Fire brigades need to put water on fires in halls, tunnels and yards where a collapse, gas bottles or smoke make it unsafe to send people. They need a tracked firefighting robot, driven by radio from a safe distance. It carries a remotely aimed water monitor, with a lamp and camera that follow the jet, and is fed by the brigade's own hose. Between attacks it carries equipment and pulls implements. It works in mud, rubble and spray, and is hosed down afterwards. Anyone beside it must be able to stop it at once, and it must stay put on a slope when its power fails.

The maker is a sheet-metal, welding and machining shop. It won't make press or moulding tools for this volume, and its edge tumbler takes pieces up to 300 mm.

| Need | Target or limit |
|---|---|
| Volume | 25 a year |
| Payload on top | 500 kg |
| Water | 2,000 L/min with 8 bar at the inlet |
| Aim | full circle; 30° below level to 80° above |
| Speed on the level | at least 7 km/h |
| Slope, loaded, driving and parked | 25° |
| Duty on one charge | 8 h, with 1 h of driving |
| Length, width, height with the jet level | 2.2 x 1.7 x 1.6 m |
| Mass without payload | at most 550 kg |
| Clearance under the hull | at least 250 mm |
| Hose | Storz C, DIN 14307, 66 mm between lugs |
| Rear hitch | ISO 730 category 2: balls 870 mm apart, top pin 25.4 mm |
| Hitch pull | 2.5 kN at each lower ball |
| Hitch height | 200 mm of travel, set by hand |

---

**What the brief loads the machine with**

- Water at 8 bar leaves at √(2 x 800,000/1,000) = 40 m/s. At 33 L/s it pushes back with about 1,300 N.
- I budget 400 kg empty, but my tally of parts comes nearer 460 kg. So I size the drives for 960 kg loaded.
- On 25°, gravity takes 4.0 kN and rolling, at a tenth of the weight, 0.85 kN.

**1. Sprockets high, hull between the tracks**

Each track is a triangle with its sprocket on top, 424 mm above the ground. A low sprocket of the same 165 mm radius would put its axle near 206 mm. The 170 mm seat that carries the drive would then hang 121 mm above the ground, against the 250 mm asked. The high axle lets the floor lie at 331 mm. Belts, tyred wheels and rollers are bought, since moulding tools are excluded.

**2. Motors beside the axle, not on it**

The axle lies only 89 mm above the inside of the floor, and a suitable motor is 196 mm across, so it can't be coaxial. A flat 20.25:1 helical reducer offsets it by 170.5 mm. With both motors at the same angle, the brakes would face each other 5 mm apart and their screws couldn't come out. So the right motor lies 17° above the axle and the left one 77°. The brake bodies, 165 mm across, then lie beside each other's path.

- Need at each sprocket on the slope: 4.85 kN x 0.172 m / 2 = 417 N m. Rated torque is 580 N m, peak 1,550 N m.
- Parked: each 60 N m spring-applied brake holds 1,215 N m at the sprocket; gravity asks 342 N m.
- Two 12 mm dowels on a 140 mm circle carry the peak torque: 11.1 kN each, 98 MPa of shear.
- At the peak the track frame pushes on the axle with 19 kN, 126 mm beyond the start of its outer keyways, while the belt pulls the sprocket back with 9 kN, 31 mm beyond it. The 45 mm keyed section bends with 19 x 0.126 - 9 x 0.031 = 2.1 kN m, or about 320 MPa. That calls for 42CrMo4, quenched and tempered. The axle turns under this load, which so reverses at every turn: fatigue at the keyways, with their notches and the torque, must be worked out before release, and the axle thickened if it asks for that.

**3. A track frame that can pitch a little**

The frame turns on the axle's end on taper rollers. A rod between rubber dampers holds it to the hull. With one side's weight on its rear wheels, the rod takes 4.71 kN x 769/375 = 9.7 kN. Its cross bar is 40 mm square 7075-T6, at an estimated 140 MPa. That alloy would lose its strength in a weld, so the bar is bolted under welded yokes.

An eccentric drum tensions the belt. A sliding axle with a screw on each side could be set askew; the drum keeps it square. It moves the axle on a 20 mm throw, and two slit rings lock it. The belt's 17.5 kN pull tries to turn it with up to 350 N m. At 20 kN of bolt load and 0.15 friction the rings hold at least 480 N m.

**4. An aluminium hull**

Hull and lid are laser-cut 5052 sheet, mostly 3 and 4 mm, bent and welded. I estimate them at 85 kg. In 3 mm steel they would gain about 100 kg and push the tally past 550 kg. 12 mm doublers spread each axle's load into floor, deck and two bulkheads.

The lid closes on foam squeezed from 10 to 7 mm, with a 10 mm coaming inside it. Two gas springs hold it open at 59°. Lost gas would drop lid and monitor on whoever works below, so the left spring has a stay: a 22 mm steel shroud on its rod, whose end tips behind the tube at full stroke. The lid asks less than the springs' 1,000 N, or 15 MPa in the shroud's wall.

**5. A jet that passes through both axes**

The outlet bend brings the nozzle back to the middle, so the jet's line crosses the pan and tilt axes. Left at the tilt joint's face, 58 mm to the side, it would twist the pan with 1,300 N x 0.058 m = 75 N m. The pan drive is rated at 28 N m.

| Axis | Need | Rated |
|---|---|---|
| Pan | about 4 N m on the 25° slope (the nozzle's 10 N m x sin 25°) plus friction, to be measured | 28 N m, 24°/s |
| Tilt | about 10 N m (5 kg at 0.2 m) plus friction | 54 N m, 10°/s |

Both use the same 50:1 worm swivel. Its 4.5° lead locks itself; spur gears would need a brake on each axis to hold the nozzle without power. A loose stop ring allows a whole turn of pan.

A jet to the side rolls the feed pipe. Two 12 mm shoulder screws 92 mm apart take it: 1,300 N x 413/92 = 5.8 kN each, even if one support works alone.

The nozzle meters through a fixed 910 mm² gap; a sleeve with 20 mm of travel changes jet to fog.

**6. Supply, stop and cables**

Four lithium iron phosphate modules give 102 V and 9.2 kWh, low in the hull. Each rear slope of the lid has a stop button, since one alone would be out of reach from the other side. Their contacts, two in each, are wired in series and drive two relays in series; these release the contactor and drop the brakes. Leads to the lid cross beside its hinge in slack loops. The cable across the pan joint has 405 mm free, where half a turn takes 320 mm.

**7. Hitch**

Two 62 x 10 mm arms are cranked outward to bring the hooks 870 mm apart. The 2.5 kN pull acts 38 mm outside the arm's middle, giving about 150 MPa across the crossbar's screw holes, against 235 for the steel. An index plunger sets three heights in a sector on the hull.

**Making**

- Sheet and plate: laser, brake and welding. Long free edges are chamfered by hand, short pieces tumbled.
- Drive seats, frame bearing seats and tensioner rings: finished after welding, which would pull them out of line.
- Swivel housings, monitor bends and motor cans: A356 sand castings, machined at their joints.
- Axles, hubs, spindles and worms: turned. Sprockets: milled from acetal.
- Control and charging pods: sintered nylon, with no mould.
- Bought: motors, reducers, brakes, inverters, battery, bearings, gear motors, hooks, gas springs, lamp and camera.

**Assembly and service**

1. Weld hull, lid, track frames and feed pipe; machine the seats; paint; bolt in the cross bar.
2. Lower each power unit into the hull, dowel it to its seat and push the axle unit in from outside.
3. Fit battery and trays with the isolator open, then the hitch.
4. Fit sprockets, then track frames with their wheels on. Lever on the belts with the drums slack, then tension and clamp.
5. Hang the lid and connect its springs and stay, then add feed pipe, pan swivel, loop, tilt swivel and nozzle.
6. For service, remove two front bolts and raise the lid until its stay locks; to close it, press the stay straight. The side hatch reaches the hull with it shut.

**Check against the brief**

The model that follows lacks the wider gap, the level sensor that limits the jet uphill and stop buttons at the front; all three hold up its release.

- Payload: to be tested. Drives and brakes meet 500 kg, but the lid carries it on two hinges and two front lugs, about 1.5 kN on each hinge and 1 kN on each lug with the load behind the monitor. The feed pipe runs along the middle, so loads must straddle it. On 25° a 500 kg load pulls downhill with 2.07 kN, of which 0.3 friction holds 1.33 kN. So the ends of the pipe's supports have four 20 mm holes for strap hooks: two steep straps at 1 kN each press the load down with 4 kN and hold another 1.2 kN. The lid is to be tested with that pull on it.
- Water: missed at 8 bar inlet. The gap alone needs 8 bar for 2,000 L/min, and the bends take their share first. The gap must be widened, and the bends too if their loss, to be worked out, asks for it. Flow and throw are to be tested.
- Aim: missed to the rear. Straight back, a jet more than about 17° below level strikes the robot's own hose coupling; up to some 45° either side, one at 30° strikes its lid. So within 55° of straight back the controller holds it no lower than 15° below level; would the buyer accept this, with the hose lying there anyway? Met to the front and sides, except beyond the safe uphill slope: tilt runs from -60° to +90°, and the controller keeps it above -35° over the pan motor.
- Speed: met, 15 x 72 mm x 730/360 = 2.19 m/s, or 7.9 km/h.
- Slope: met on torque and brakes. Grip and stability with a tall load are to be tested.
- Duty: to be tested. The supply switches off at 10% of charge, so eight hours allow a mean draw of 1.04 kW.
- Size: met, about 1,990 x 1,540 x 1,396 mm.
- Mass: to be weighed; the budget is 400 kg and the tally about 460 kg.
- Clearance: met, 322 mm under the cross bar's bolt heads.
- Hose and hitch fit: met, with 66 mm between the coupling's lugs, hooks 870 mm apart and 26 mm holes for the 25.4 mm top pin. Hitch pull: missed when empty. Arms and drives can take 5 kN in all, but 460 kg weighs 4.5 kN, so grip would have to reach 1.1. It must carry ballast for the full pull; how much is to be tested. Hitch travel: met, 244 mm.
- Volume: no press or moulding tools are needed; the shop's hours for 25 a year are still to be worked out.
- Stopping it from beside: met only near the rear, with a button on each rear slope of the lid, about 330 mm in from the track's edge and 0.8 m up. They lie some 1.1 m behind the tracks' front end, out of reach from there, so each front slope needs a button too, wired in series with these.
- Mud, spray and hosing down: to be tested. Cooling air enters through IP55 filters and leaves by open slots under the wings, so a hose test must show that the electrics stay dry.
- Radio, lamp and camera: the last two ride on the nozzle and follow the jet; the radio's range in halls and tunnels is to be tested.
- Known weakness: the robot stands on its rollers, so a level forward jet above about 1,000 N rocks it some 3° back onto its rear wheels. A jet aimed uphill, even over the tail with the nose down, might push it right over: the safe slope has to be worked out for every pan angle, and a level sensor must raise the nozzle beyond it.
- Known weakness: belts and nylon pods have no heat shield. The safe distance from a fire is to be tested.

design.py (build123d, millimetres) builds the pieces and their assembly, and ends with product, the parts list, where each made piece names the folder of its shop programs. Its other words: bodies: what moves as one, the first standing still; joins: how the copies of a body hold; joints: a tree, each at 0 in the pose drawn; flexible: thin and springy; stops: copies that meet at the end of a range; loops: pins that close a linkage; couples: gears, screws, belts and cables; followers: pushed along until they touch; cables: drawn only; order: each copy with the way it comes from, and how far; show: about six seconds of the product at work; comes_out: pulls right out; pushed: stays until it is moved on; carries: the load of its use; yearly: how many are made in a year; spec: the ratings, loads, sizes and flows of such a product; drives: what moves each axis; tools: tool points with their payload; unit: two parts of one bought reducer or screw. Part 1 of 6:

FILE: design.py
"""Tracked firefighting robot. x to its right, y forward, z up; millimetres and degrees."""

import math
from collections import namedtuple
from functools import cache

from build123d import *


EDGE_BREAK = 0.4  # chamfered by hand on the free edges of deck, hull sides, wing cheeks, lid, pipe supports and hitch arms, which are too long to tumble

# Hull
HULL_T, WING_T, HULL_BEND = 4, 3, 6  # plate thickness of the tub and of the wings
HULL_X, WING_X = 385, 685  # half widths of the tub and over the wings
RIM_Y, SHOULDER_Y = 695, 240  # the front half mirrors the rear
FLOOR_Z, FLOOR_Y = 331, 718
NOSE_Z, NOSE_Y = 401, 838
WING_Z, WING_SHARE = 570, 0.48  # the wing's lower edge, and how much of the cheek it runs along
DECK_Z = 678
HATCHWAY_X, HATCHWAY_Y = 372, 665
COAMING_T, COAMING_H, COAMING_LAP, DECK_DRAIN = 3, 10, 60, (480, 450)  # an upstand round the hatchway; what passes the gasket runs off through the wings
DOUBLER_T, PIVOT_DOUBLER_T = 12, 10
DRAIN_D, DRAIN_X, DRAIN_YS = 8, 358, (-690, -300, 230, 690)  # one each side between the bulkheads
BULKHEAD_YS, WINDOW_XS, WINDOW = (-455, 30, 430), (-240, 0, 240), (190, 258, 40)  # width, height and corner
STERN_RIB_X, STERN_RIB_FOOT, STERN_RIB_KNEE, STERN_RIB_HEAD = 36, -700, (-760, 412, 30), 640  # two ribs inside the rear plate, behind the sector and the top link bracket
RAIL_W, RAIL_H, RAIL_L, RAIL_XS = 16, 20, 580, (-270, -90, 90, 270)
CROSS_BAR, CROSS_BAR_Y, CROSS_BAR_X = 40, -415, 480
YOKE, YOKE_RELIEF, BAR_PLAY, BAR_BOLT_X = (16, 42, 64), 8, 0.2, 340  # thickness, reach ahead of the bar's middle and height of the yokes that pass the rods' pull to floor, side and bulkhead
BAR_FLAT, BAR_FLAT_L, BAR_FLAT_SLOPE = 15, 45, 20  # its ends are milled down parallel to the belt, which passes 28 above them
OUTLET_SLOT, OUTLET_XS, OUTLET_Y = (8, 60), range(402, 448, 15), -580  # the cooling air leaves under the wings
ISOLATOR_Z = 590  # on the front plate

# Lid
LID_T, LID_BEND = 3, 4
LID_GAP, LID_FLANGE, LID_FLANGE_T = 4, 22, 4  # under the skirt; a flange inside it reaches so far in from the rim
GASKET_T, GASKET_SEAT, GASKET_BAND = 10, 7, (5, 21)  # soft closed-cell foam, free and squeezed, from and to inside the rim: 14 of it stay under the flange with 3 of error sideways, and it bears 2 of warp
FLAT_SEAL_T, FLAT_SEAL_SEAT = 1.5, 1.2  # rubber under the box lids, free and squeezed
COVER_SEAL_T, COVER_SEAL_SEAT, COVER_SEAL_W, COVER_SPACER = 5, 3.5, 10, (5.3, 8)  # soft foam under the pods and the hatch, squeezed down to a spacer on each screw with 50 N
SKIRT_Z, LID_Z = 708, 813
SIDE_INSET, END_INSET = 180, 132
HOOD_ROOT_Z, HOOD_LIP_Y, HOOD_LIP_Z = 795, -731, 745
HOOD_IN, HOOD_ROOT_X, HOOD_LIP_X, HOOD_FOOT_X = 40, 230, 273, 306
VENT_X, VENT_UP = (50, 226), (28, 72)
SUPPORT_YS, SUPPORT_T, SUPPORT_X, SUPPORT_END, SUPPORT_FLAT = (-550, 225), 8, 228, 36, 70
LASHING_D, LASHING_X, LASHING_UP = 20, 200, 19  # holes for strap hooks in the supports' ends, so far above the lid
RIB_YS, RIB_T, RIB_Z = (-550, -150, 225), 5, 695
FAN, FAN_T, FAN_PITCH, FAN_X, FAN_Z, FILTER_T, INTAKE_T = 92, 25, 82.5, 138, 755, 12, 2
GUTTER, WEEP_D, WEEP_X = (200, 85, 13), 5, 345  # half width, reach and lip; the intake drains through the skirt, outside the gasket
HINGE_X, HINGE_OUT, HINGE_Z, KNUCKLE_T, KNUCKLE_R, KNUCKLE_PITCH = 233, 11, 693, 8, 7, 9
LUG_OUT, LUG_W, LUG_T, LUG_HOLE = 22, 20, 8, 14  # two bolts pull the front down; their holes take up 3 mm of welding error each way
HANDLE_SPAN, HANDLE_UP = 120, 60
# Two gas springs of 500 N: the lid lifts with about 100 N, rises by itself from half way and stands at their full length
STRUT_X, STRUT_FOOT, STRUT_HEAD, STRUT_BOSS = 363, (-130, 630), (-460, 752), 26
GAS_L, GAS_STROKE, GAS_TUBE, GAS_ROD, GAS_EYE = 585, 250, (18, 292), 8, (16, 10, 20)
LID_STAY = (20, 22, 1.5)  # a shroud on the left spring's rod: inside, outside and floor; it passes the coaming with 4 to spare
HATCH_U, HATCH_V, HATCH_EDGE, HATCH_T = (90, 365), (30, 172), 15, 4
POD_U, POD_V, POD_H, POD_WALL, POD_FOOT = (82, 294), (35, 176), 26, 4, 4
POD_TOP_U, POD_TOP_V = (122, 276), (86, 160)
STOP_AT, POD_GLAND_AT, AERIALS_AT, AERIAL_HOLE = (236, 122), (140, 144), ((152, 100), (170, 100)), 5
LEFT_STOP_AT, STOP_HOLE = (309, 122), 22.3  # the second stop button sits straight on the left rear slope, across from the first
CHARGE_U, CHARGE_V, CHARGE_H = (40, 250), (30, 168), 30
CHARGE_TOP_U, CHARGE_TOP_V, SOCKET_AT = (62, 228), (52, 146), (180, 99)

# Hitch
PIVOT_Y, PIVOT_Z, PIVOT_D, PIVOT_BUSH, PIVOT_COLLAR = -630, 434, 35, 40, 7
ARM_T, ARM_H, ARM_EYE, ARM_KNEE, ARM_TOE, ARM_FLARE = 10, 62, 86, 312, 80, 27.5  # the hooks stand 870 apart, for ISO 730 category 2
BAR_R, BAR_W, BAR_H, BAR_WALL, BAR_END_T, BAR_SCREW = 280, 40, 60, 3, 10, 17
KEEPER_T, KEEPER_SCREW, GROOVE_D = 5, (25, 17), 28
SECTOR_R, SECTOR_T, SECTOR_PIN_R, SECTOR_STEP, SECTOR_ZS = 256, 10, 236, 15, (358, 514)
LOCK_D, LOCK_STROKE, LOCK_THREAD, LOCK_TAB_T, LOCK_GAP = 16, 20, (24, 2), 12, 2
FINGER_T, FINGER_W, FINGER_R, STOP_SCREW_R = 8, 24, 215, 223  # a finger on the crossbar meets a screw at each outer hole of the sector
HOOK_T = 28
LINK_Z, LINK_W, LINK_H, LINK_T, LINK_SCREW, CHEEK_X, LINK_EYE = 620, 164, 112, 8, (62, 40), 42, (62, -26)
LINK_WASHER = (10.5, 20, 2)  # ISO 7089, between each nut and the aluminium rear plate

# Track units
TRACK_X, BELT_W, BELT_T, LUG_H, LUGS = 611, 318, 14, 27, 46
BELT_RIB = (4, 1.2, 6)  # the fine ribs across the belt: width, height, steps to a pitch
DRIVE_LUG = (110, 26, 16, 20)  # width, length at root and tip, height
GUIDE_HORN = (48, 68, 40, 24, 30)  # from and to across the belt, length at root and tip, height; all wheels run 4 outside the horns
AXLE_Y, AXLE_Z = 140, 424
SPROCKET_R, SPROCKET_T, TEETH, SPROCKET_PCD, SPROCKET_HOLE = 165, 50, 15, 112, 8.5
SQUARE, SQUARE_CORNERS = 78, 96  # the hub drives the sprocket by a square
ROLLER_D, ROLLER_FACES, ROLLER_Y, ROLLER_PITCH = 134, (-30, 34), -298, 164
WHEEL_D, WHEEL_FACES, TYRE_GROOVES = 255, (-30, 44), 20
DRUM_Y, FRONT_WHEEL_Y = -634, 535
WHEEL_X = 102  # from the belt's middle to the wheel's web
WHEEL_WALL, TYRE_T, WHEEL_HUB, WHEEL_DRAFT = 3, 6, 30, 1
WHEEL_BEARING, BEARING_ZS, WHEEL_GRIP, HUB_WALL = (25, 47, 12), (-21, 3), 0.08, 6  # two 6005 to a wheel, 13 kN static, against 9.2 kN at the drive's peak
CROSS_AXLE_D, FRONT_AXLE_D, AXLE_PRESS = 30, 32, 0.06  # 180 MPa in the front axle at that peak
BEAD_D, BEAD_W, BEAD_AT = 49.5, 1.85, 24  # the groove that the cap snaps into
BEAM, BEAM_WALL, BEAM_YS, BEAM_DROP = 80, 3, (-400, 545), 25
TAIL_L, TAIL_TIP, TAIL_RISE, SOLE = 274, 10, 8, (77, 245)  # the tail's underside rises, 11 clear of the drive lugs at full take-up; width and length of the plate that closes it
TUBE_D, TUBE_SOCKET, TUBE_WALL, TUBE_BEND, TUBE_X = 50, 50.4, 4, 200, 706
REAR_LEG, REAR_LEG_FALL, TUBE_FOOT = 275, 36, (620, -535, 211)
FRONT_LEG, FRONT_LEG_FALL, FRONT_LEG_Y = 195, 55, 290
SADDLE_L, SADDLE_T = 90, 6  # a plate under the strut, as wide as the beam
HUB_D, HUB_L, HUB_SOCKET, FRAME_BEARING, FRAME_SEAL = 104, 76, 43, (45, 75, 20, 20, 15.5), (60, 75, 8)  # 32009
DRUM_D, DRUM_L, DRUM_THROW, DRUM_PLAY = 80, 130, 20, 0.12
DRUM_SET = 15  # a new belt of 3312 is just taut with the axle so far before its lowest place; the drum gives 33 of slack and 44 of take-up from there
CLAMP_D, CLAMP_FOOT, CLAMP_T, CLAMP_X, CLAMP_EAR, CLAMP_BOLT, CLAMP_SLIT = 104, 45, 20, 24, 22, 58, 4
ROD_L, ROD_FALL, ROD_POST, DAMPER_T, DAMPER_D = 262, 35, 245, 19, 50
POST_W, POST_T, GUSSET_T, GUSSET_LAP = 52, 20, 5, 35

# Track drives
DRIVE_RISES, GEARS = (17, 77), ((76.5, 17), (63, 14))  # the right motor lies low and the left one high, so that each brake and motor draws off past the other; pitch radii of the reducer's two stages
BRAKE_TURNS, SPROCKET_PHASE = (-30, -150), 40  # each release lever points up, clear of the other brake
SEAT_D, SEAT_PROUD, DRIVE_PILOT, DRIVE_DOWEL = 170, 2, 5, (12, 30)  # a ring welded through each side, machined after welding; two dowels carry the peak torque with 98 MPa of shear
SEAT_BORE, REDUCER_PAD = 110.3, 4  # the housing's spigot passes the ring and centres in the reducer alone; the reducer's raised face leaves room for the ring's weld
REDUCER_T, MOTOR_L, MOTOR_D, MOTOR_FLANGE, MOTOR_PCD, MOTOR_SHAFT, BRAKE_L, BRAKE_PCD = 135, 163, 196, 200, 220, 30, 66.3, 145
TAPER, AXLE_D, AXLE_COLLAR, AXLE_START = (50, 90, 21.75, 20, 17), 45, 60, 275  # 30210: bore, outside, and the widths of the whole, the cone and the cup
HOUSING_D, HOUSING_WAIST, HOUSING_END, FLANGE_D, FLANGE_T, FLANGE_PCD = 110, 94, 560, 164, 14, 140
KEY_W, KEY_H, KEY_SEAT, KEY_L = 14, 9, 5.5, 70  # DIN 6885, two to a seat
SEAT_GRIP = 0.03  # the seats of pressed outer rings are so much under size, N7; a half or a third of it for small rings and on journals, twice for the cups in aluminium

# Battery and electrics
BATTERY_Y, MODULE, MODULE_FOOT, POLE_Y, BOX_T, BOX_H = -185, (170, 356, 225), 189, 140, 1.5, 252
COVER_T, COVER_LAP = 4, 2  # an insulating sheet over the poles
TRAY_Y, TRAY, TRAY_RAIL = 565, (700, 190, 5), 80
BOARD, BOARD_X, BOARD_POSTS, BOARD_LIFT = (180, 150, 1.6), -98, ((85, 66), (28, 52)), 10
MAIN_CABLE, LEAD_OUT_D = 15, 22  # 70 mm2

# Waterway
PIPE_D, PIPE_WALL, PIPE_Z, PIPE_START, ELBOW_R, INLET_DIP, INLET_L = 60.3, 2.9, 865, -700, 76, 14, 58
INLET_GASKET, INLET_GASKET_SEAT, STORZ_THREAD = (47, 60, 3), 2.4, (-19, -1)  # the coupling's flat ring, free and squeezed by the nipple's end, lies in an undercut behind its thread
EAR_X, EAR_Z, EAR_T, EAR_PIN = 46, -12, 10, 12
MONITOR_Y, PAN_Z, TILT_Z, TILT_X = 357, 998, 1266, 58
SOCKET_D, SOCKET_DEPTH, LEAD_IN, SPIGOT_L, WATER_D, FIT = 58, 11.5, 1, 11, 48, 0.06
RING_AT, RING_GROOVE, RING_CORD, DOG_HOLE = 6, 3.4, 2.5, (4.3, 2.2)  # along a spigot from its shoulder; the holes for the dog points
JOINT_D, JOINT_T, JOINT_PCD, JOINT_SPREAD = 92, 10, 80, 15  # bolted flanges, with screws in pairs so far each side of the axes
SWIVEL_D, SWIVEL_H, SWIVEL_CAP, CAP_D, SWIVEL_PCD, LABEL_PAD = 94, 92, 7, 106, 95, (36, 26, 72, 51)  # the pad's width, from, to and face
SWIVEL_BEARING, SEAT_ZS, CHAMBER_D, ABUTMENT = (60, 78, 10), (30, 84), 84, 64.5
SEAL_ZS, SEAL_GAP, WEEP_Z = (16.7, 25.7), 0.25, 21.2  # two seals on the spindle, and a drain between them
STOP_T, STOP_GAP, STOP_TAB, STOP_PIN, SPINDLE_FLANGE_T = 4, 5.5, 12, 8, 12
GEAR_M, GEAR_TEETH, GEAR_W, GEAR_PLAY, WORM_PD, WORM_L, WORM_Z = 1.5, 50, 12, 0.25, 19, 28, 62
GEAR_HUB, GEAR_KEY = 70, (6, 4, 25, 2.5)  # DIN 6885 low key: width, height, length and seat
WORM_BEARING, FAR_BEARING, BARREL, PAD, PAD_SCREW = (12, 24, 6), (10, 22, 6), 50, 48, 18  # 71901 at the motor, 71900 at the far end
WORM_SHIM = (17, 24, 0.5)  # picked in steps of 0.025 for an end play of 0.02 to 0.05
CAN_D, CAN_WALL, CAN_BORE, CAN_L, ADAPTER_T, GEARMOTOR, GEARMOTOR_PCD = 68, 4, 63, 117, 15, (42, 98), 32
TERMINAL_BOX, BOX_LID_H = (52, 64, 54), 10  # across, along, and depth below the motor's axis
BEND_D, BEND_BORE, BEND_R = 66, 48, 40
THROAT_D, THROAT_BORE, THROAT_R, NOZZLE_Y = 52, 42, 50, 188
NOZZLE_SOCKET, NOZZLE_PILOT, NOZZLE_SPIGOT_L, SCREW_AT, NOZZLE_RING = 54, (56, 15), 28, 9, 22.7  # the seal is smaller than the bore that the screws come into
NOZZLE_L, NOZZLE_D, SLEEVE_BORE, SLEEVE_AT, SLEEVE_L, SLEEVE_TRAVEL, FOG_TEETH = 135, 66, 59, 96, 68, 20, 16
FOG_ANGLE, METER_GAP = 55, 7.7  # the sheet leaves a fixed gap of 910 mm2, 2,000 L/min at 8 bar, in a cone of twice this angle
GUIDE_RING, GUIDE_ZS = (1.5, 4), (100, 130)  # PTFE bands under the sleeve, which would jam only at twice their friction
SPIDER_T, SPIDER_PLATE = 10, 12  # faced on both sides to 0.05 under the room between spigot and shoulder, so that the dog points meet their holes
POST_AT, ROD_Z, RAM_EYE, GLAND_THREAD = 52, 64.5, 9, 11
BRACKET_T, BRACKET_TOP, BRACKET_SCREWS, ACTUATOR_SCREWS = 3, 88, (47, 66), (10, 70)
LAMP_D, LAMP_BOLT, LAMP_CENTRE, CAMERA_BOLT = 80, (62, 48), (42, 55, 8), (30, 62)
TILT_RANGE = (-60, 90)
KEEP_OUT = {(-180, -125): -15, (-125, -70): -35, (105, 125): -55, (125, 180): -15}  # between these pans the controller holds the nozzle above this tilt: 8 mm clear of the pan motor and its worm, and to the rear with the jet clear of hose coupling and lid

# Sizes that follow from those above
X, Y, Z = Vector(1, 0, 0), Vector(0, 1, 0), Vector(0, 0, 1)
SIDES = (1, -1)
UP = (Align.CENTER, Align.CENTER, Align.MIN)
PITCH = {3: 0.5, 4: 0.7, 5: 0.8, 6: 1, 8: 1.25, 10: 1.5, 12: 1.75, 16: 2, 20: 2.5}
INSIDE_X, INSIDE_Z = HULL_X - HULL_T, FLOOR_Z + HULL_T
GASKET_Z = DECK_Z + HULL_T
LID_FOOT = GASKET_Z + LID_GAP
RAIL_Z = INSIDE_Z + RAIL_H
ROLLER_Z = LUG_H + BELT_T + ROLLER_D / 2
ROLLER_YS = [ROLLER_Y + k * ROLLER_PITCH for k in range(4)]
BEAM_TOP = ROLLER_Z - BEAM_DROP + BEAM
DRUM_Z = BEAM_TOP + CLAMP_FOOT
REAR_WHEEL = (DRUM_Y + DRUM_THROW * math.sin(math.radians(DRUM_SET)), DRUM_Z - DRUM_THROW * math.cos(math.radians(DRUM_SET)))
FRONT_WHEEL = (FRONT_WHEEL_Y, BEAM_TOP + FRONT_AXLE_D / 2)
REDUCER_FACE, HOUSING_FACE = INSIDE_X - DOUBLER_T - SEAT_PROUD, HULL_X + SEAT_PROUD
MOTOR_FACE = REDUCER_FACE - REDUCER_T
BRAKE_FACE = MOTOR_FACE - MOTOR_L
LAY_OFFSET = sum(GEARS[0])
MOTOR_OFFSET = LAY_OFFSET + sum(GEARS[1])
LEAD_ANGLE = math.degrees(math.asin(GEAR_M / WORM_PD))
LEAD = math.pi * GEAR_M / math.cos(math.radians(LEAD_ANGLE))
GEAR_PD = LEAD * GEAR_TEETH / math.pi
WORM_Y = -(GEAR_PD + WORM_PD) / 2
SWIVEL_TOP = SWIVEL_H + SWIVEL_CAP + STOP_GAP + SPINDLE_FLANGE_T  # the face that the next casting is bolted to


# ---------------------------------------------------------------- modelling helpers

# kind: drill, dog (with the drill's point), ream, tap (blind, and drilled so many pitches past the thread), nut (tapped through)
Bore = namedtuple("Bore", "at along d depth kind pitch past", defaults=("drill", None, 3))


def polar(r, angle):
    return r * math.cos(math.radians(angle)), r * math.sin(math.radians(angle))


def ring_of(pcd, count, start=0):
    return [polar(pcd / 2, start + 360 * k / count) for k in range(count)]


def corners(u, v):
    return [(-u, -v), (u, -v), (u, v), (-u, v)]


def at(origin, z=Z, x=None):
    return Location(Plane(origin, x_dir=x, z_dir=z))


def on_side(side, origin, z, x):
    """A place on the right (1), or its image on the left (-1), for a piece that is symmetric about its XZ plane."""
    image = lambda v: Vector(side * Vector(v).X, Vector(v).Y, Vector(v).Z)
    return at(image(origin), image(z), image(x))


def flipped(plane, sx, sy=1):
    """The image of a plane's place, for a plate that is symmetric about its XY plane."""
    o, u, v = (Vector(sx * w.X, sy * w.Y, w.Z) for w in (plane.origin, plane.x_dir, plane.y_dir))
    return at(o, u.cross(v), u)


def outline(points, plane=Plane.XY):
    """A sketch through the points; a third number rounds that corner."""
    with BuildSketch(plane) as sketch:
        add(Face(Wire.make_polygon([p[:2] for p in points])))
        for p in points:
            if len(p) > 2:
                fillet(sketch.vertices().sort_by_distance(p[:2])[0], p[2])
    return sketch.sketch


def section(points):
    """The half section (radius, height) of a round piece."""
    return outline(points, Plane.XZ)


def rod(d, z0, z1, spots=((0, 0),), mode=Mode.ADD):
    with Locations(*[(*p, z0) for p in spots]):
        Cylinder(d / 2, z1 - z0, align=UP, mode=mode)


def bore(d, z0, z1, spots=((0, 0),)):
    rod(d, z0, z1, spots, Mode.SUBTRACT)


def block(xs, ys, zs, mode=Mode.ADD):
    with Locations([tuple(sum(span) / 2 for span in (xs, ys, zs))]):
        Box(*(abs(b - a) for a, b in (xs, ys, zs)), mode=mode)


def hexagon(flats, z0, z1, mode=Mode.ADD):
    extrude(outline(ring_of(flats / math.cos(math.pi / 6), 6), Plane.XY.offset(z0)), z1 - z0, dir=Z, mode=mode)


def pilot_of(hole):
    """Diameter and depth of a hole's drill."""
    pitch = hole.pitch or PITCH.get(hole.d)
    return (round(hole.d - pitch, 1), hole.depth + hole.past * pitch * (hole.kind == "tap")) if hole.kind in ("tap", "nut") else (hole.d, hole.depth)


def drill(holes):
    for hole in holes:
        with Locations(at(hole.at, hole.along)):
            if hole.kind == "dog":
                add(turned((0, 0), (hole.d / 2, 0), (hole.d / 2, hole.depth), (0, hole.depth + 0.3 * hole.d)), mode=Mode.SUBTRACT)
                continue
            for d, depth in {(hole.d, hole.depth), pilot_of(hole)}:
                Cylinder(d / 2, depth, align=UP, mode=Mode.SUBTRACT)


def radial(r, z, angles, d, depth, kind="nut"):
    return [Bore(Vector(*polar(r, a), z), -Vector(*polar(1, a), 0), d, depth, kind) for a in angles]


def moved(holes, place):
    return [h._replace(at=(place * Pos(h.at)).position, along=(place * Pos(h.along)).position - place.position) for h in holes]


def threads(holes):
    return [{"male": False, "d": h.d, "pitch": h.pitch or PITCH[h.d], "from": Vector(h.at), "to": Vector(h.at) + Vector(h.along) * h.depth} for h in holes if h.kind in ("tap", "nut")]


def male(d, pitch, z0, z1):
    return {"male": True, "d": d, "pitch": pitch, "from": [0, 0, z0], "to": [0, 0, z1]}


def clip(points, origin, normal):
    """The part of a flat polygon on the side of a plane that its normal points to."""
    kept = []
    for a, b in zip(points, points[1:] + points[:1]):
        da, db = (a - origin).dot(normal), (b - origin).dot(normal)
        if da >= -1e-6:
            kept.append(a)
        if da * db < 0 and min(abs(da), abs(db)) > 1e-6:
            kept.append(a + (b - a) * (da / (da - db)))
    return kept


def normal_of(points):
    return sum((a.cross(b) for a, b in zip(points, points[1:] + points[:1])), Vector()).normalized()


def fold(facets, t, radius, relief=0, beside=(), seam=0.3):
    """A bent sheet. Each facet runs anticlockwise on the sheet's face and is bent from the first one that shares an edge with it; other shared edges, and those with the facets beside it, are weld seams."""
    count, facets = len(facets), [[Vector(p) for p in f] for f in (*facets, *beside)]
    normals, flats, bends = [normal_of(f) for f in facets], list(facets), {}
    for j, child in enumerate(facets):
        for i, parent in enumerate(facets[:min(j, count)]):
            for a, b in zip(parent, parent[1:] + parent[:1]):
                if not all(any((p - q).length < 1e-3 for q in child) for p in (a, b)):
                    continue
                along, angle = (b - a).normalized(), normals[i].get_angle(normals[j])
                inward, onward = normals[i].cross(along), along.cross(normals[j])
                convex, half = onward.dot(normals[i]) < 0, math.tan(math.radians(angle / 2))
                back = t * half + seam if j in bends or j >= count else (radius + t * convex) * half
                flats[i], flats[j] = clip(flats[i], a + inward * back, inward), clip(flats[j], a + onward * back, onward)
                if j < count:
                    bends.setdefault(j, (i, a + inward * back, a + onward * back, along, angle, convex))
    parts = [Solid.extrude(Face(Wire.make_polygon(f)), -n * t) for f, n in zip(flats[:count], normals)]
    for j, (i, start, end, along, angle, convex) in bends.items():
        spans = [[(p - o).dot(along) for p in flats[k] if (p - o).cross(along).length < 1e-3] for k, o in ((i, start), (j, end))]
        a, b = start + along * (max(map(min, spans)) + relief), start + along * (min(map(max, spans)) - relief)
        edge, n = Face(Wire.make_polygon([a, b, b - normals[i] * t, a - normals[i] * t])), normals[i]
        parts.append(Solid.revolve(edge, angle, Axis(a - n * (radius + t), along) if convex else Axis(a + n * radius, -along)))
    add(parts[0].fuse(*parts[1:]))


def pierce(plane, d, spots, depth=12):
    with Locations(*[plane.location * Pos(*p) for p in spots]):
        Cylinder(d / 2, 2 * depth, mode=Mode.SUBTRACT)


def window(plane, us, vs, r, depth=12):
    extrude(outline([(us[0], vs[0], r), (us[1], vs[0], r), (us[1], vs[1], r), (us[0], vs[1], r)], plane), depth, both=True, mode=Mode.SUBTRACT)


@cache
def turned(*profile):
    with BuildPart() as piece:
        revolve(section(profile), Axis.Z)
    return piece.part


def ring_groove(r, bore_d, z):
    """The groove for an O-ring, which it squeezes by a fifth against the bore."""
    root = bore_d / 2 - 0.8 * RING_CORD
    return (r, z - RING_GROOVE / 2), (root, z - RING_GROOVE / 2), (root, z + RING_GROOVE / 2), (r, z + RING_GROOVE / 2)


def rod_groove(r, shaft, z):
    """The groove in a bore for an O-ring, which it squeezes by a seventh against a turning shaft; it is listed downward."""
    root = shaft / 2 + 0.86 * RING_CORD
    return (r, z + RING_GROOVE / 2), (root, z + RING_GROOVE / 2), (root, z - RING_GROOVE / 2), (r, z - RING_GROOVE / 2)


def sleeve(inside, outside, length):
    return turned((inside / 2, 0), (outside / 2, 0), (outside / 2, length), (inside / 2, length))


# ---------------------------------------------------------------- standard parts

CAP_HEAD = {3: (5.5, 2.5), 4: (7, 3), 5: (8.5, 4), 6: (10, 5), 8: (13, 6), 10: (16, 8), 12: (18, 10), 16: (24, 14)}
BUTTON_HEAD = {3: (5.7, 1.65, 2), 4: (7.6, 2.2, 2.5), 5: (9.5, 2.75, 3), 6: (10.5, 3.3, 4)}
CLINCH_HOLE, LOCK_NUT = 6.4, {16: (19, 2.8), 20: (24, 3), 22: (26, 4), 32: (36, 4)}
HEX = {4: (7, 2.8, 3.2), 5: (8, 3.5, 4.7), 6: (10, 4, 5.2), 8: (13, 5.3, 6.8), 10: (16, 6.4, 8.4), 12: (18, 7.5, 10.8), 16: (24, 10, 14.8), 20: (30, 12.5, 18)}


@cache
def make_cap_screw(d, length):
    head, key = CAP_HEAD[d]
    with BuildPart() as screw:
        revolve(section([(0, -length), (d / 2, -length), (d / 2, 0), (head / 2, 0), (head / 2, 0.9 * d), (head / 2 - 0.1 * d, d), (0, d)]), Axis.Z)
        hexagon(key, 0.45 * d, d, Mode.SUBTRACT)
    return screw.part


@cache
def make_button_screw(d, length):
    head, high, key = BUTTON_HEAD[d]
    with BuildPart() as screw:
        revolve(section([(0, -length), (d / 2, -length), (d / 2, 0), (head / 2, 0), (head / 2, 0.2 * high), (0.38 * head, 0.75 * high), (0.22 * head, high), (0, high)]), Axis.Z)
        hexagon(key, 0.3 * high, high, Mode.SUBTRACT)
    return screw.part


@cache
def make_bolt(d, length):
    with BuildPart() as bolt:
        rod(d, -length, 0)
        hexagon(HEX[d][0], 0, HEX[d][1])
    return bolt.part


@cache
def make_set_screw(d, length):
    with BuildPart() as screw:
        revolve(section([(0, -length), (0.4 * d, -length), (d / 2, 0.1 * d - length), (d / 2, 0), (0, 0)]), Axis.Z)
        hexagon(d / 2, -d / 2, 0, Mode.SUBTRACT)
    return screw.part


@cache
def make_dog_screw():
    """ISO 4028, M6 x 12."""
    with BuildPart() as screw:
        revolve(section([(0, -12), (2, -12), (2, -9), (3, -8.5), (3, 0), (0, 0)]), Axis.Z)
        hexagon(3, -3.5, 0, Mode.SUBTRACT)
    return screw.part


@cache
def make_nut(d, nylon=False):
    flats, _, high = HEX[d]
    with BuildPart() as nut:
        hexagon(flats, 0, high)
        if nylon:
            revolve(section([(0, high), (0.47 * flats, high), (0.4 * flats, high + 0.3 * d), (0, high + 0.3 * d)]), Axis.Z)
        bore(d, 0, 2 * high)
    return nut.part


def make_clinch_nut():
    return turned((2.5, -0.9), (CLINCH_HOLE / 2, -0.9), (CLINCH_HOLE / 2, 0), (4.35, 0), (4.35, 2), (2.5, 2))


SHOULDER_SCREW = {8: (6, 11, 13, 5.5, 4), 12: (10, 16, 18, 9, 6)}  # ISO 7379: thread and its length, head and its height, key


@cache
def make_shoulder_screw(d, length):
    thread, tail, head, high, key = SHOULDER_SCREW[d]
    with BuildPart() as screw:
        revolve(section([(0, -length - tail), (thread / 2, -length - tail), (thread / 2, -length), (d / 2 - 0.015, -length), (d / 2 - 0.015, 0), (head / 2, 0), (head / 2, high - 0.6), (head / 2 - 0.6, high), (0, high)]), Axis.Z)
        hexagon(key, 0.45 * high, high, Mode.SUBTRACT)
    return screw.part


def make_dowel(d, length):
    r = d / 2 + 0.006
    return turned((0, 0), (r - 0.4, 0), (r, 1.4), (r, length - 1.4), (r - 0.4, length), (0, length))


@cache
def make_grease_nipple():
    """DIN 71412 A, M6."""
    with BuildPart() as nipple:
        with BuildSketch():
            RegularPolygon(3.5, 6, major_radius=False, rotation=30)
        extrude(amount=3)
        revolve(section([(0, -5.5), (2.4, -5.5), (3, -4.9), (3, 3), (2.45, 4.4), (2.45, 5.8), (3.25, 6.8), (3.25, 7.9), (1.6, 10.5), (0, 10.5)]), Axis.Z)
        bore(2, 10, 10.5)
        with Locations((0, 0, 9.6)):
            Sphere(0.9)  # the ball that closes it
        bore(2.5, -5.5, 3)
    return nipple.part


def make_grommet(inside, hole, sheet):
    r, lip = hole / 2, min(3, hole / 3)
    return turned((inside / 2, -lip), (r, -lip), (r + lip / 2, 0), (r, 0), (r, sheet), (r + lip, sheet), (r + lip, sheet + lip), (inside / 2, sheet + lip))


@cache
def make_dome_nut():
    with BuildPart() as nut:
        hexagon(13, 0, 6.4)
        revolve(section([(0, 6), (6.15, 6), (6.15, 16, 6), (0, 16)]), Axis.Z)
        bore(8, 0, 11)
    return nut.part


@cache
def make_o_ring(inside, cord):
    with BuildPart() as ring:
        Torus((inside + cord) / 2, cord / 2)
    return ring.part


def raceway(inside, outside, width, play=0):
    """The inner ring's outside, with the groove that the balls run in."""
    land, deep = inside / 2 + 0.14 * (outside - inside) + play, 0.04 * (outside - inside)
    return [(land, 0.25 * width + play), (land - deep, 0.4 * width + play), (land - deep, 0.6 * width - play), (land, 0.75 * width - play)]


def make_inner_ring(inside, outside, width):
    r, race = inside / 2, raceway(inside, outside, width)
    return turned((r + 0.4, 0), (race[0][0], 0), *race, (race[0][0], width), (r + 0.4, width), (r, width - 0.4), (r, 0.4))


def make_outer_ring(inside, outside, width):
    """With the balls and the seals, which lie a little below the faces."""
    r, land, race = outside / 2, outside / 2 - 0.14 * (outside - inside), raceway(inside, outside, width, 0.04)
    return turned((race[0][0], 0.5), (land, 0.5), (land, 0), (r - 0.4, 0), (r, 0.4), (r, width - 0.4), (r - 0.4, width), (land, width), (land, width - 0.5), (race[0][0], width - 0.5), *race[::-1])


def taper_race(inside, outside, z, play=0):
    return outside / 2 - 0.195 * (outside - inside) + 0.28 * z - play, z


def make_taper_cup(inside, outside, width, cone, cup):
    return turned(taper_race(inside, outside, 0), (outside / 2, 0), (outside / 2, cup), taper_race(inside, outside, cup))


def make_taper_cone(inside, outside, width, cone, cup):
    """With its rollers and cage."""
    rib = inside / 2 + 0.2 * (outside - inside)
    return turned((inside / 2, width - cone), *(taper_race(inside, outside, z, 0.03) for z in (width - cone, cup + 0.6)), (rib, width - 1.75), (rib, width), (inside / 2, width))


@cache
def make_gland(d, flats, high, cable):
    with BuildPart() as gland:
        rod(d, -GLAND_THREAD, high - 3)
        hexagon(flats, 0, 4)
        hexagon(flats, 6.5, high - 5)
        revolve(section([(0, high - 5), (flats / 2, high - 5), (flats / 2, high, 4), (0, high)]), Axis.Z)
        bore(cable, -GLAND_THREAD, high)
    return gland.part


# ---------------------------------------------------------------- hull

def tub_profile():
    half = [(RIM_Y, DECK_Z), (NOSE_Y, NOSE_Z), (FLOOR_Y, FLOOR_Z)]
    return [(-y, z) for y, z in half] + half[::-1]


def rear_y(z):
    return -RIM_Y - (NOSE_Y - RIM_Y) * (DECK_Z - z) / (DECK_Z - NOSE_Z)


def plan(side_inset=0, end_inset=0):
    """The eight corners of the rim, anticlockwise from the right rear, with the sides and ends moved in."""
    slant = math.atan2(WING_X - HULL_X, RIM_Y - SHOULDER_Y)
    rear = (HULL_X + end_inset * math.tan(slant) - side_inset / math.cos(slant), end_inset - RIM_Y)
    shoulder = (WING_X - side_inset, side_inset * math.tan(slant / 2) - SHOULDER_Y)
    right = [rear, shoulder, (shoulder[0], -shoulder[1]), (rear[0], -rear[1])]
    return right + [(-x, -y) for x, y in right]


REAR_FACE = Plane((0, rear_y(LINK_Z), LINK_Z), x_dir=X, z_dir=Vector(0, NOSE_Z - DECK_Z, NOSE_Y - RIM_Y))
FRONT_FACE = Plane((0, -rear_y(ISOLATOR_Z), ISOLATOR_Z), x_dir=-X, z_dir=Vector(0, DECK_Z - NOSE_Z, NOSE_Y - RIM_Y))


@cache
def make_hull_shell():
    p = tub_profile()
    strips = [[(-INSIDE_X, *a), (-INSIDE_X, *b), (INSIDE_X, *b), (INSIDE_X, *a)] for a, b in zip(p, p[1:])]
    with BuildPart() as shell:
        fold([strips[k] for k in (2, 1, 3, 0, 4)], HULL_T, HULL_BEND)
        pierce(REAR_FACE, 11, corners(*LINK_SCREW))
        pierce(FRONT_FACE, 32.5, [(0, 0)])
        bore(DRAIN_D, FLOOR_Z, INSIDE_Z, [(s * DRAIN_X, y) for s in SIDES for y in DRAIN_YS])
        bore(11, FLOOR_Z, INSIDE_Z, [(s * BAR_BOLT_X, CROSS_BAR_Y) for s in SIDES])
    return shell.part


def cut_seat_hole():
    bore(SEAT_D + 0.4, -20, 20, [(AXLE_Y, AXLE_Z)])


@cache
def make_hull_side(chamfered=True):
    with BuildPart() as side:
        extrude(outline([p if p[1] == DECK_Z else (*p, HULL_BEND + HULL_T) for p in tub_profile()]), HULL_T, dir=Z)
        if chamfered:
            chamfer(side.edges().filter_by(Plane.XY), EDGE_BREAK)
        cut_seat_hole()
        bore(20.5, 0, HULL_T, [(PIVOT_Y, PIVOT_Z)])
        bore(50, 0, HULL_T, [(s * (RIM_Y - 130), DECK_Z - 50) for s in SIDES])  # vents of the wings
        block((CROSS_BAR_Y - CROSS_BAR / 2 - 0.3, CROSS_BAR_Y + CROSS_BAR / 2 + 0.3), (INSIDE_Z, INSIDE_Z + CROSS_BAR + 0.6), (0, HULL_T), Mode.SUBTRACT)
    return side.part


@cache
def make_drive_doubler():
    """Carries the axle's overhang into the floor, the deck and two bulkheads."""
    rear, front = BULKHEAD_YS[1] + HULL_T / 2, BULKHEAD_YS[2] - HULL_T / 2
    with BuildPart() as doubler:
        extrude(outline([(rear, INSIDE_Z), (front, INSIDE_Z), (front, AXLE_Z + 70), (AXLE_Y + 100, DECK_Z), (rear, DECK_Z)]), DOUBLER_T, dir=Z)
        cut_seat_hole()
        block((AXLE_Y - 45, AXLE_Y + 45), (INSIDE_Z, AXLE_Z), (0, DOUBLER_T), Mode.SUBTRACT)  # the seat comes close to the floor
        window(Plane.XY, (rear + 40, AXLE_Y + 70), (AXLE_Z + 115, DECK_Z - 35), 30)
    return doubler.part


def make_pivot_doubler():
    return sleeve(20.5, 110, PIVOT_DOUBLER_T)


def cheek_plane():
    """The outer face of the right rear wing: x along the rim, z outward."""
    a, b, p = Vector(HULL_X, -RIM_Y, DECK_Z), Vector(HULL_X, rear_y(WING_Z), WING_Z), Vector(WING_X, -SHOULDER_Y, DECK_Z)
    points = [a, b, b + (p - a) * WING_SHARE, p]
    return Plane(a, x_dir=p - a, z_dir=normal_of(points)), points


@cache
def make_wing_cheek(chamfered=True):
    plane, points = cheek_plane()
    points = clip(points, X * (HULL_X + WING_T * plane.z_dir.X), X)
    with BuildPart() as cheek:
        extrude(outline([tuple(plane.to_local_coords(p))[:2] for p in points]), WING_T / 2, both=True)
        if chamfered:
            chamfer(cheek.edges().filter_by(Plane.XY), EDGE_BREAK)
    return cheek.part


@cache
def make_wing_floor(side):
    plane, points = cheek_plane()
    rows = [(-NOSE_Y, WING_Z + WING_T), (points[2].Y, WING_Z + WING_T), (-SHOULDER_Y - 14, DECK_Z)]
    facets = [[Vector(HULL_X, *a), Vector(WING_X, *a), Vector(WING_X, *b), Vector(HULL_X, *b)] for a, b in zip(rows, rows[1:])]
    facets = [clip(f, plane.origin - plane.z_dir * WING_T, -plane.z_dir) for f in facets]
    with BuildPart() as floor:
        fold([[(side * p.X, p.Y, p.Z) for p in f[::side]] for f in facets[::-1]], WING_T, HULL_BEND)
        with BuildSketch(Plane.XY.offset(WING_Z)):
            with Locations([(side * x, OUTLET_Y) for x in OUTLET_XS]):
                SlotOverall(*OUTLET_SLOT[::-1], rotation=90)
        extrude(amount=WING_T, mode=Mode.SUBTRACT)
    return floor.part


@cache
def make_deck(chamfered=True):
    with BuildPart() as deck:
        extrude(outline(plan()), HULL_T, dir=Z)
        window(Plane.XY, (-HATCHWAY_X, HATCHWAY_X), (-HATCHWAY_Y, HATCHWAY_Y), HULL_BEND)
        if chamfered:
            chamfer(deck.edges().filter_by(Plane.XY), EDGE_BREAK)
        bore(DRAIN_D, 0, HULL_T, corners(*DECK_DRAIN))
    return deck.part


@cache
def make_coaming():
    """One side and one end of the upstand, bent from a strip; it is butted to the other half just past the corners."""
    x, y = HATCHWAY_X + COAMING_T, HATCHWAY_Y + COAMING_T
    path = [(x, COAMING_LAP - HATCHWAY_Y), (x, y), (-x, y), (-x, HATCHWAY_Y - COAMING_LAP)]
    with BuildPart() as coaming:
        fold([[(*a, 0), (*b, 0), (*b, COAMING_H), (*a, COAMING_H)] for a, b in zip(path, path[1:])], COAMING_T, HULL_BEND)
    return coaming.part


def window_outline(grow, z):
    return outline([(*p, WINDOW[2] + grow) for p in corners(WINDOW[0] / 2 + grow, WINDOW[1] / 2 + grow)], Plane.XY.offset(z))


@cache
def make_bulkhead():
    with BuildPart() as wall:
        extrude(outline(corners(INSIDE_X, (DECK_Z - INSIDE_Z) / 2)), HULL_T / 2, both=True)
        for x in WINDOW_XS:
            extrude(Pos(x, 0) * window_outline(0, 0), HULL_T, both=True, mode=Mode.SUBTRACT)
    return wall.part


@cache
def make_stern_rib():
    """Drawn in the side view; it passes the loads of the top link and the sector to the deck, the nose's bend and the floor."""
    top, nose, heel = (Vector(p) for p in tub_profile()[:3])
    points = [top, nose, heel, Vector(STERN_RIB_FOOT, FLOOR_Z), Vector(-HATCHWAY_Y, DECK_Z)]
    for a, b in zip(points, points[1:4]):
        inward = Z.cross(b - a).normalized()
        points = clip(points, a + inward * HULL_T, inward)
    top, nose, heel = (tuple(min(points, key=lambda p: (p - corner).length))[:2] for corner in (top, nose, heel))
    with BuildPart() as rib:
        extrude(outline([top, (*nose, 2 * HULL_BEND), (*heel, 2 * HULL_BEND), (STERN_RIB_FOOT, INSIDE_Z), STERN_RIB_KNEE, (-HATCHWAY_Y, STERN_RIB_HEAD), (-HATCHWAY_Y, DECK_Z)]), WING_T / 2, both=True)
    return rib.part


@cache
def make_edge_trim():
    """Lines a window that cables pass."""
    with BuildPart() as trim:
        extrude(window_outline(7, 0), HULL_T / 2 + 1.5, both=True)
        extrude(window_outline(8, 0), HULL_T / 2, both=True, mode=Mode.SUBTRACT)
        extrude(window_outline(0, 0), HULL_T / 2, both=True)
        extrude(window_outline(-2, 0), HULL_T, both=True, mode=Mode.SUBTRACT)
    return trim.part


RAIL_TAPS = [Bore((x, 0, RAIL_H), -Z, 8, RAIL_H, "nut") for x in RAIL_XS]
RAIL_YS = [y + s * half for y, half in ((-TRAY_Y, TRAY_RAIL), (BATTERY_Y, MODULE_FOOT), (TRAY_Y, TRAY_RAIL)) for s in (-1, 1)]
CROSS_BAR_TAPS = [Bore(X * s * CROSS_BAR_X, -X * s, 16, 34, "tap") for s in SIDES]
CROSS_BAR_HOLES = [Bore((s * BAR_BOLT_X, 0, CROSS_BAR / 2), -Z, 10.5, CROSS_BAR) for s in SIDES]


@cache
def make_floor_rail():
    with BuildPart() as rail:
        Box(RAIL_L, RAIL_W, RAIL_H, align=UP)
        drill(RAIL_TAPS)
    return rail.part


@cache
def make_cross_bar():
    with BuildPart() as bar:
        Box(2 * CROSS_BAR_X, CROSS_BAR, CROSS_BAR)
        with Locations(Rot(BAR_FLAT_SLOPE, 0, 0)):
            for s in SIDES:
                block((s * CROSS_BAR_X, s * (CROSS_BAR_X - BAR_FLAT_L)), (-CROSS_BAR, CROSS_BAR), (BAR_FLAT, CROSS_BAR), Mode.SUBTRACT)
        drill(CROSS_BAR_TAPS + CROSS_BAR_HOLES)
    return bar.part


@cache
def make_bar_yoke(stock=0):
    """Stands over the cross bar, from the bulkhead forward: x from the bar's middle, y from the floor."""
    (t, reach, high), rear = YOKE, BULKHEAD_YS[0] + HULL_T / 2 - CROSS_BAR_Y
    half, top = (CROSS_BAR + BAR_PLAY) / 2 - stock, CROSS_BAR + BAR_PLAY / 2 - stock
    with BuildPart() as yoke:
        extrude(outline([(rear, 0), (reach, 0), (reach, high, 20), (rear, high)]), t / 2, both=True)
        block((-half, half), (0, top), (-t, t), Mode.SUBTRACT)
        if not stock:
            bore(YOKE_RELIEF, -t, t, [(s * (half - 1), top - 1) for s in SIDES])
    return yoke.part


def sector_stop(way):
    """The screw whose head the finger lies against when the lock pin stands before an outer hole."""
    spot = Vector(STOP_SCREW_R, (FINGER_T + CAP_HEAD[8][0]) / 2).rotate(Axis.Z, SECTOR_STEP)
    return Bore((PIVOT_Y - spot.X, PIVOT_Z + way * spot.Y, -SECTOR_T / 2), Z, 8, SECTOR_T, "nut")


SECTOR_TAPS = [sector_stop(way) for way in SIDES]


@cache
def make_sector():
    """The lug on the hull's nose; its edge and holes lie on arcs about the hitch pivots."""
    low, top = SECTOR_ZS
    chin = -NOSE_Y + (NOSE_Y - FLOOR_Y) * (NOSE_Z - low) / (NOSE_Z - FLOOR_Z)
    with BuildPart() as sector:
        with BuildSketch() as shape:
            add(outline([(rear_y(top), top), (-NOSE_Y, NOSE_Z), (chin, low), (PIVOT_Y - 300, low), (PIVOT_Y - 300, top)][::-1]))
            with Locations((PIVOT_Y, PIVOT_Z)):
                Circle(SECTOR_R, mode=Mode.INTERSECT)
            fillet(shape.vertices().sort_by(Axis.X)[:2], 12)
        extrude(amount=SECTOR_T / 2, both=True)
        bore(LOCK_D + 1, -SECTOR_T, SECTOR_T, [(PIVOT_Y - y, PIVOT_Z + z) for y, z in (polar(SECTOR_PIN_R, k * SECTOR_STEP) for k in (-1, 0, 1))])
        drill(SECTOR_TAPS)
    return sector.part


HINGE_W, HINGE_HOLE, HINGE_GAP = 4 * KNUCKLE_PITCH + KNUCKLE_T, 6.2, 2 * KNUCKLE_PITCH - KNUCKLE_T


def hinge_gaps(on_lid):
    """The way that the gaps between the knuckles open, how far their floor lies behind the bolt, and their middles."""
    return (X, KNUCKLE_R + 1.5, (-2 * KNUCKLE_PITCH, 0, 2 * KNUCKLE_PITCH)) if on_lid else (Y, KNUCKLE_R + 1.5, (-KNUCKLE_PITCH, KNUCKLE_PITCH))

@cache
def make_hinge_leaf(on_lid):
    """About the hinge bolt: x points away from the hull, y up. The hull's leaf has three knuckles, the lid's two."""
    toe = (-rear_y(DECK_Z - 8) - RIM_Y - HINGE_OUT, DECK_Z - 8 - HINGE_Z)
    foot = [(-HINGE_OUT, 14.5), (-HINGE_OUT, 1)] if on_lid else [(-HINGE_OUT, DECK_Z - HINGE_Z), toe, (toe[0] + 3, toe[1] + 1)]
    tangent = lambda p, way: polar(KNUCKLE_R, math.degrees(math.atan2(p[1], p[0]) + way * math.acos(KNUCKLE_R / math.hypot(*p))))
    way, floor, gaps = hinge_gaps(on_lid)
    with BuildPart() as leaf:
        with BuildSketch():
            Circle(KNUCKLE_R)
            add(outline([tangent(foot[0], -1), *foot, tangent(foot[-1], 1)]))
        extrude(amount=HINGE_W / 2, both=True)
        bore(HINGE_HOLE, -HINGE_W, HINGE_W)
        with Locations(*[at(Z * z - way * floor, way, Z) for z in gaps]):
            Box(HINGE_GAP, 50, 30, align=UP, mode=Mode.SUBTRACT)
    return leaf.part


LUG_TAP = [Bore((LUG_OUT, 0, 0), -Y, 8, 22, "nut")]
STRUT_BOSS_TAP = [Bore((0, 0, 0), Z, 6, INSIDE_X - STRUT_X, "nut")]


@cache
def make_hull_lug():
    """Under the lid's front edge: x points away from the hull, y up. Its top sets the squeeze of the gasket."""
    low = DECK_Z - 18
    with BuildPart() as lug:
        extrude(outline([(1, 0), (1, GASKET_Z - LID_FOOT - 1), (0, DECK_Z - LID_FOOT), (-rear_y(low) - RIM_Y, low - LID_FOOT), (LUG_OUT + 12, -16, 3), (LUG_OUT + 12, 0)]), LUG_W / 2, both=True)
        drill(LUG_TAP)
    return lug.part


@cache
def make_strut_boss():
    with BuildPart() as boss:
        rod(STRUT_BOSS, 0, INSIDE_X - STRUT_X)
        drill(STRUT_BOSS_TAP)
    return boss.part


# ---------------------------------------------------------------- lid

def lid_rings():
    return [[Vector(*p, z) for p in points] for points, z in ((plan(SIDE_INSET, END_INSET), LID_Z), (plan(), SKIRT_Z), (plan(), LID_FOOT))]


def facet(k):
    """A sloping face of the lid, from its lower corner: 0 right rear, 1 right, 2 right front, 7 rear."""
    top, rim, _ = lid_rings()
    along = rim[(k + 1) % 8] - rim[k]
    return Plane(rim[k], x_dir=along, z_dir=along.cross(top[k] - rim[k]))


def inset(us, vs, edge):
    return [(u, v) for u in (us[0] + edge, us[1] - edge) for v in (vs[0] + edge, vs[1] - edge)]


VENT_FACE = Plane((0, -RIM_Y, SKIRT_Z), x_dir=X, z_dir=facet(7).z_dir)
HANDLE_FACE, HANDLE_FEET = Plane(facet(3).from_local_coords((HULL_X, HANDLE_UP)), x_dir=-X, z_dir=facet(3).z_dir), [(s * HANDLE_SPAN / 2, 0) for s in SIDES]
POD_SCREWS, HATCH_SCREWS, CHARGE_SCREWS = inset(POD_U, POD_V, 9), inset(HATCH_U, HATCH_V, HATCH_EDGE), inset(CHARGE_U, CHARGE_V, 9)
LID_OPENINGS = ((0, POD_SCREWS, POD_TOP_U, (POD_TOP_V[0], POD_TOP_V[1] - 4)), (1, HATCH_SCREWS, (HATCH_U[0] + 30, HATCH_U[1] - 30), (HATCH_V[0] + 25, HATCH_V[1] - 25)), (2, CHARGE_SCREWS, CHARGE_TOP_U, CHARGE_TOP_V))


def build_lid_part(top, edges):
    """A strip of the top, between these corners, with the slopes and skirts on these edges; the strips are butt welded."""
    rings = lid_rings()
    faces = lambda ks: [[b[k], b[(k + 1) % 8], a[(k + 1) % 8], a[k]] for a, b in zip(rings, rings[1:]) for k in ks]
    fold([[rings[0][k] for k in top]] + faces(edges), LID_T, LID_BEND, relief=1.5, beside=faces(set(range(8)) - set(edges)))


def skirt_edges(strip):
    """The outer and the inner edge of each skirt's foot."""
    return strip.edges().group_by(Axis.Z)[0].filter_by(lambda edge: edge.length > 2 * LID_T)


LID_WEEPS = [Bore((s * WEEP_X, -RIM_Y, RIB_Z + INTAKE_T + WEEP_D / 2 - 0.5), Y, WEEP_D, LID_T) for s in SIDES]


@cache
def make_lid(chamfered=True):
    with BuildPart() as lid:
        build_lid_part((0, 3, 4, 7), (3, 7))
        if chamfered:
            chamfer(skirt_edges(lid), EDGE_BREAK)
        for side in SIDES:
            window(VENT_FACE, sorted(side * x for x in VENT_X), VENT_UP, 5)
            if chamfered:
                chamfer(lid.edges(Select.LAST).filter_by(VENT_FACE), EDGE_BREAK)
        drill(LID_WEEPS)
        pierce(HANDLE_FACE, 6.6, HANDLE_FEET)
    return lid.part


@cache
def make_lid_wing(right, chamfered=True):
    with BuildPart() as wing:
        build_lid_part(*(((0, 1, 2, 3), (0, 1, 2)) if right else ((4, 5, 6, 7), (4, 5, 6))))
        if chamfered:
            chamfer(skirt_edges(wing), EDGE_BREAK)
        if not right:
            pierce(facet(6), STOP_HOLE, [LEFT_STOP_AT])
        for k, screws, us, vs in LID_OPENINGS if right else ():
            pierce(facet(k), CLINCH_HOLE, screws)
            window(facet(k), us, vs, 10)
            if chamfered:
                chamfer(wing.edges(Select.LAST).filter_by(facet(k)), EDGE_BREAK)
    return wing.part


@cache
def make_hood(side):
    slope = VENT_FACE.y_dir
    root, foot = VENT_FACE.origin + slope * ((HOOD_ROOT_Z - SKIRT_Z) / slope.Z) + VENT_FACE.z_dir * 2.9, VENT_FACE.origin + slope * 4
    lip = Vector(0, HOOD_LIP_Y, HOOD_LIP_Z)
    a, b, c, d = lip + X * HOOD_IN, lip + X * HOOD_LIP_X, root + X * HOOD_ROOT_X, root + X * HOOD_IN
    facets = [[a, b, c, d], [b, foot + X * HOOD_FOOT_X + VENT_FACE.z_dir * 1.9, c], [a, d, foot + X * HOOD_IN]]
    with BuildPart() as hood:
        fold([[(side * p.X, p.Y, p.Z) for p in f[::side]] for f in facets], LID_T, LID_T)
    return hood.part


FAN_TAPS = [Bore((s * FAN_X + u, FAN_Z + v, RIB_T / 2), -Z, 4, RIB_T, "nut") for s in SIDES for u, v in corners(FAN_PITCH / 2, FAN_PITCH / 2)]


@cache
def make_intake_floor():
    """Shuts the room behind the filters from below. It is welded all round, and what it catches runs out through the skirt."""
    points = clip([Vector(p) for p in plan(LID_T, LID_T)], Y * (RIB_YS[0] - RIB_T / 2), -Y)
    with BuildPart() as floor:
        extrude(outline([(p.X, p.Y) for p in points]), INTAKE_T, dir=Z)
    return floor.part


@cache
def make_fan_gutter():
    """Under the fans, between them and the electrics; it drains back through the rib."""
    half, reach, lip = GUTTER
    low, high = ([Vector(x, y, z) for x, y in ((-half, 0), (-half, reach), (half, reach), (half, 0))] for z in (0, lip))
    with BuildPart() as gutter:
        fold([low] + [[low[k + 1], low[k], high[k], high[k + 1]] for k in range(3)], INTAKE_T, INTAKE_T, relief=1.5)
    return gutter.part


@cache
def make_lid_rib(y):
    """Follows the inside of the lid at that station; the rear one carries the fans."""
    points = [Vector(-WING_X, y, RIB_Z), Vector(WING_X, y, RIB_Z), Vector(WING_X, y, LID_Z - LID_T), Vector(-WING_X, y, LID_Z - LID_T)]
    for k in (0, 1, 2, 4, 5, 6):
        face, skirt = facet(k), facet(k).x_dir.cross(Z)
        for normal in (face.z_dir, skirt):
            points = clip(points, face.origin - normal * (LID_T + abs(normal.Y) * RIB_T / 2 + 0.6), -normal)
    with BuildPart() as rib:
        extrude(outline([(p.X, p.Z) for p in points]), RIB_T / 2, both=True)
        if y == RIB_YS[0]:
            bore(FAN - 4, -RIB_T, RIB_T, [(s * FAN_X, FAN_Z) for s in SIDES])
            bore(WEEP_D, -RIB_T, RIB_T, [(s * (GUTTER[0] - 10), RIB_Z + RIB_T + WEEP_D / 2) for s in SIDES])
            drill(FAN_TAPS)
        else:
            bore(64, -RIB_T, RIB_T, [(x, FAN_Z) for x in range(-450, 451, 150)])
    return rib.part


def ear_holes(t):
    return [Bore((s * EAR_X, EAR_Z, t / 2), -Z, EAR_PIN, t, "ream") for s in SIDES]


@cache
def make_pipe_support(chamfered=True):
    foot = LID_Z - PIPE_Z
    with BuildPart() as support:
        extrude(outline([(-SUPPORT_X, foot), (SUPPORT_X, foot), (SUPPORT_X, foot + SUPPORT_END, 4), (SUPPORT_FLAT, 0, 20), (-SUPPORT_FLAT, 0, 20), (-SUPPORT_X, foot + SUPPORT_END, 4)]), SUPPORT_T / 2, both=True)
        if chamfered:
            chamfer(support.edges().filter_by(Plane.XY).filter_by_position(Axis.Y, foot + 1, 1), EDGE_BREAK)
        bore(PIPE_D + 2, -SUPPORT_T, SUPPORT_T)
        bore(LASHING_D, -SUPPORT_T, SUPPORT_T, [(s * LASHING_X, foot + LASHING_UP) for s in SIDES])
        drill(ear_holes(SUPPORT_T))
    return support.part
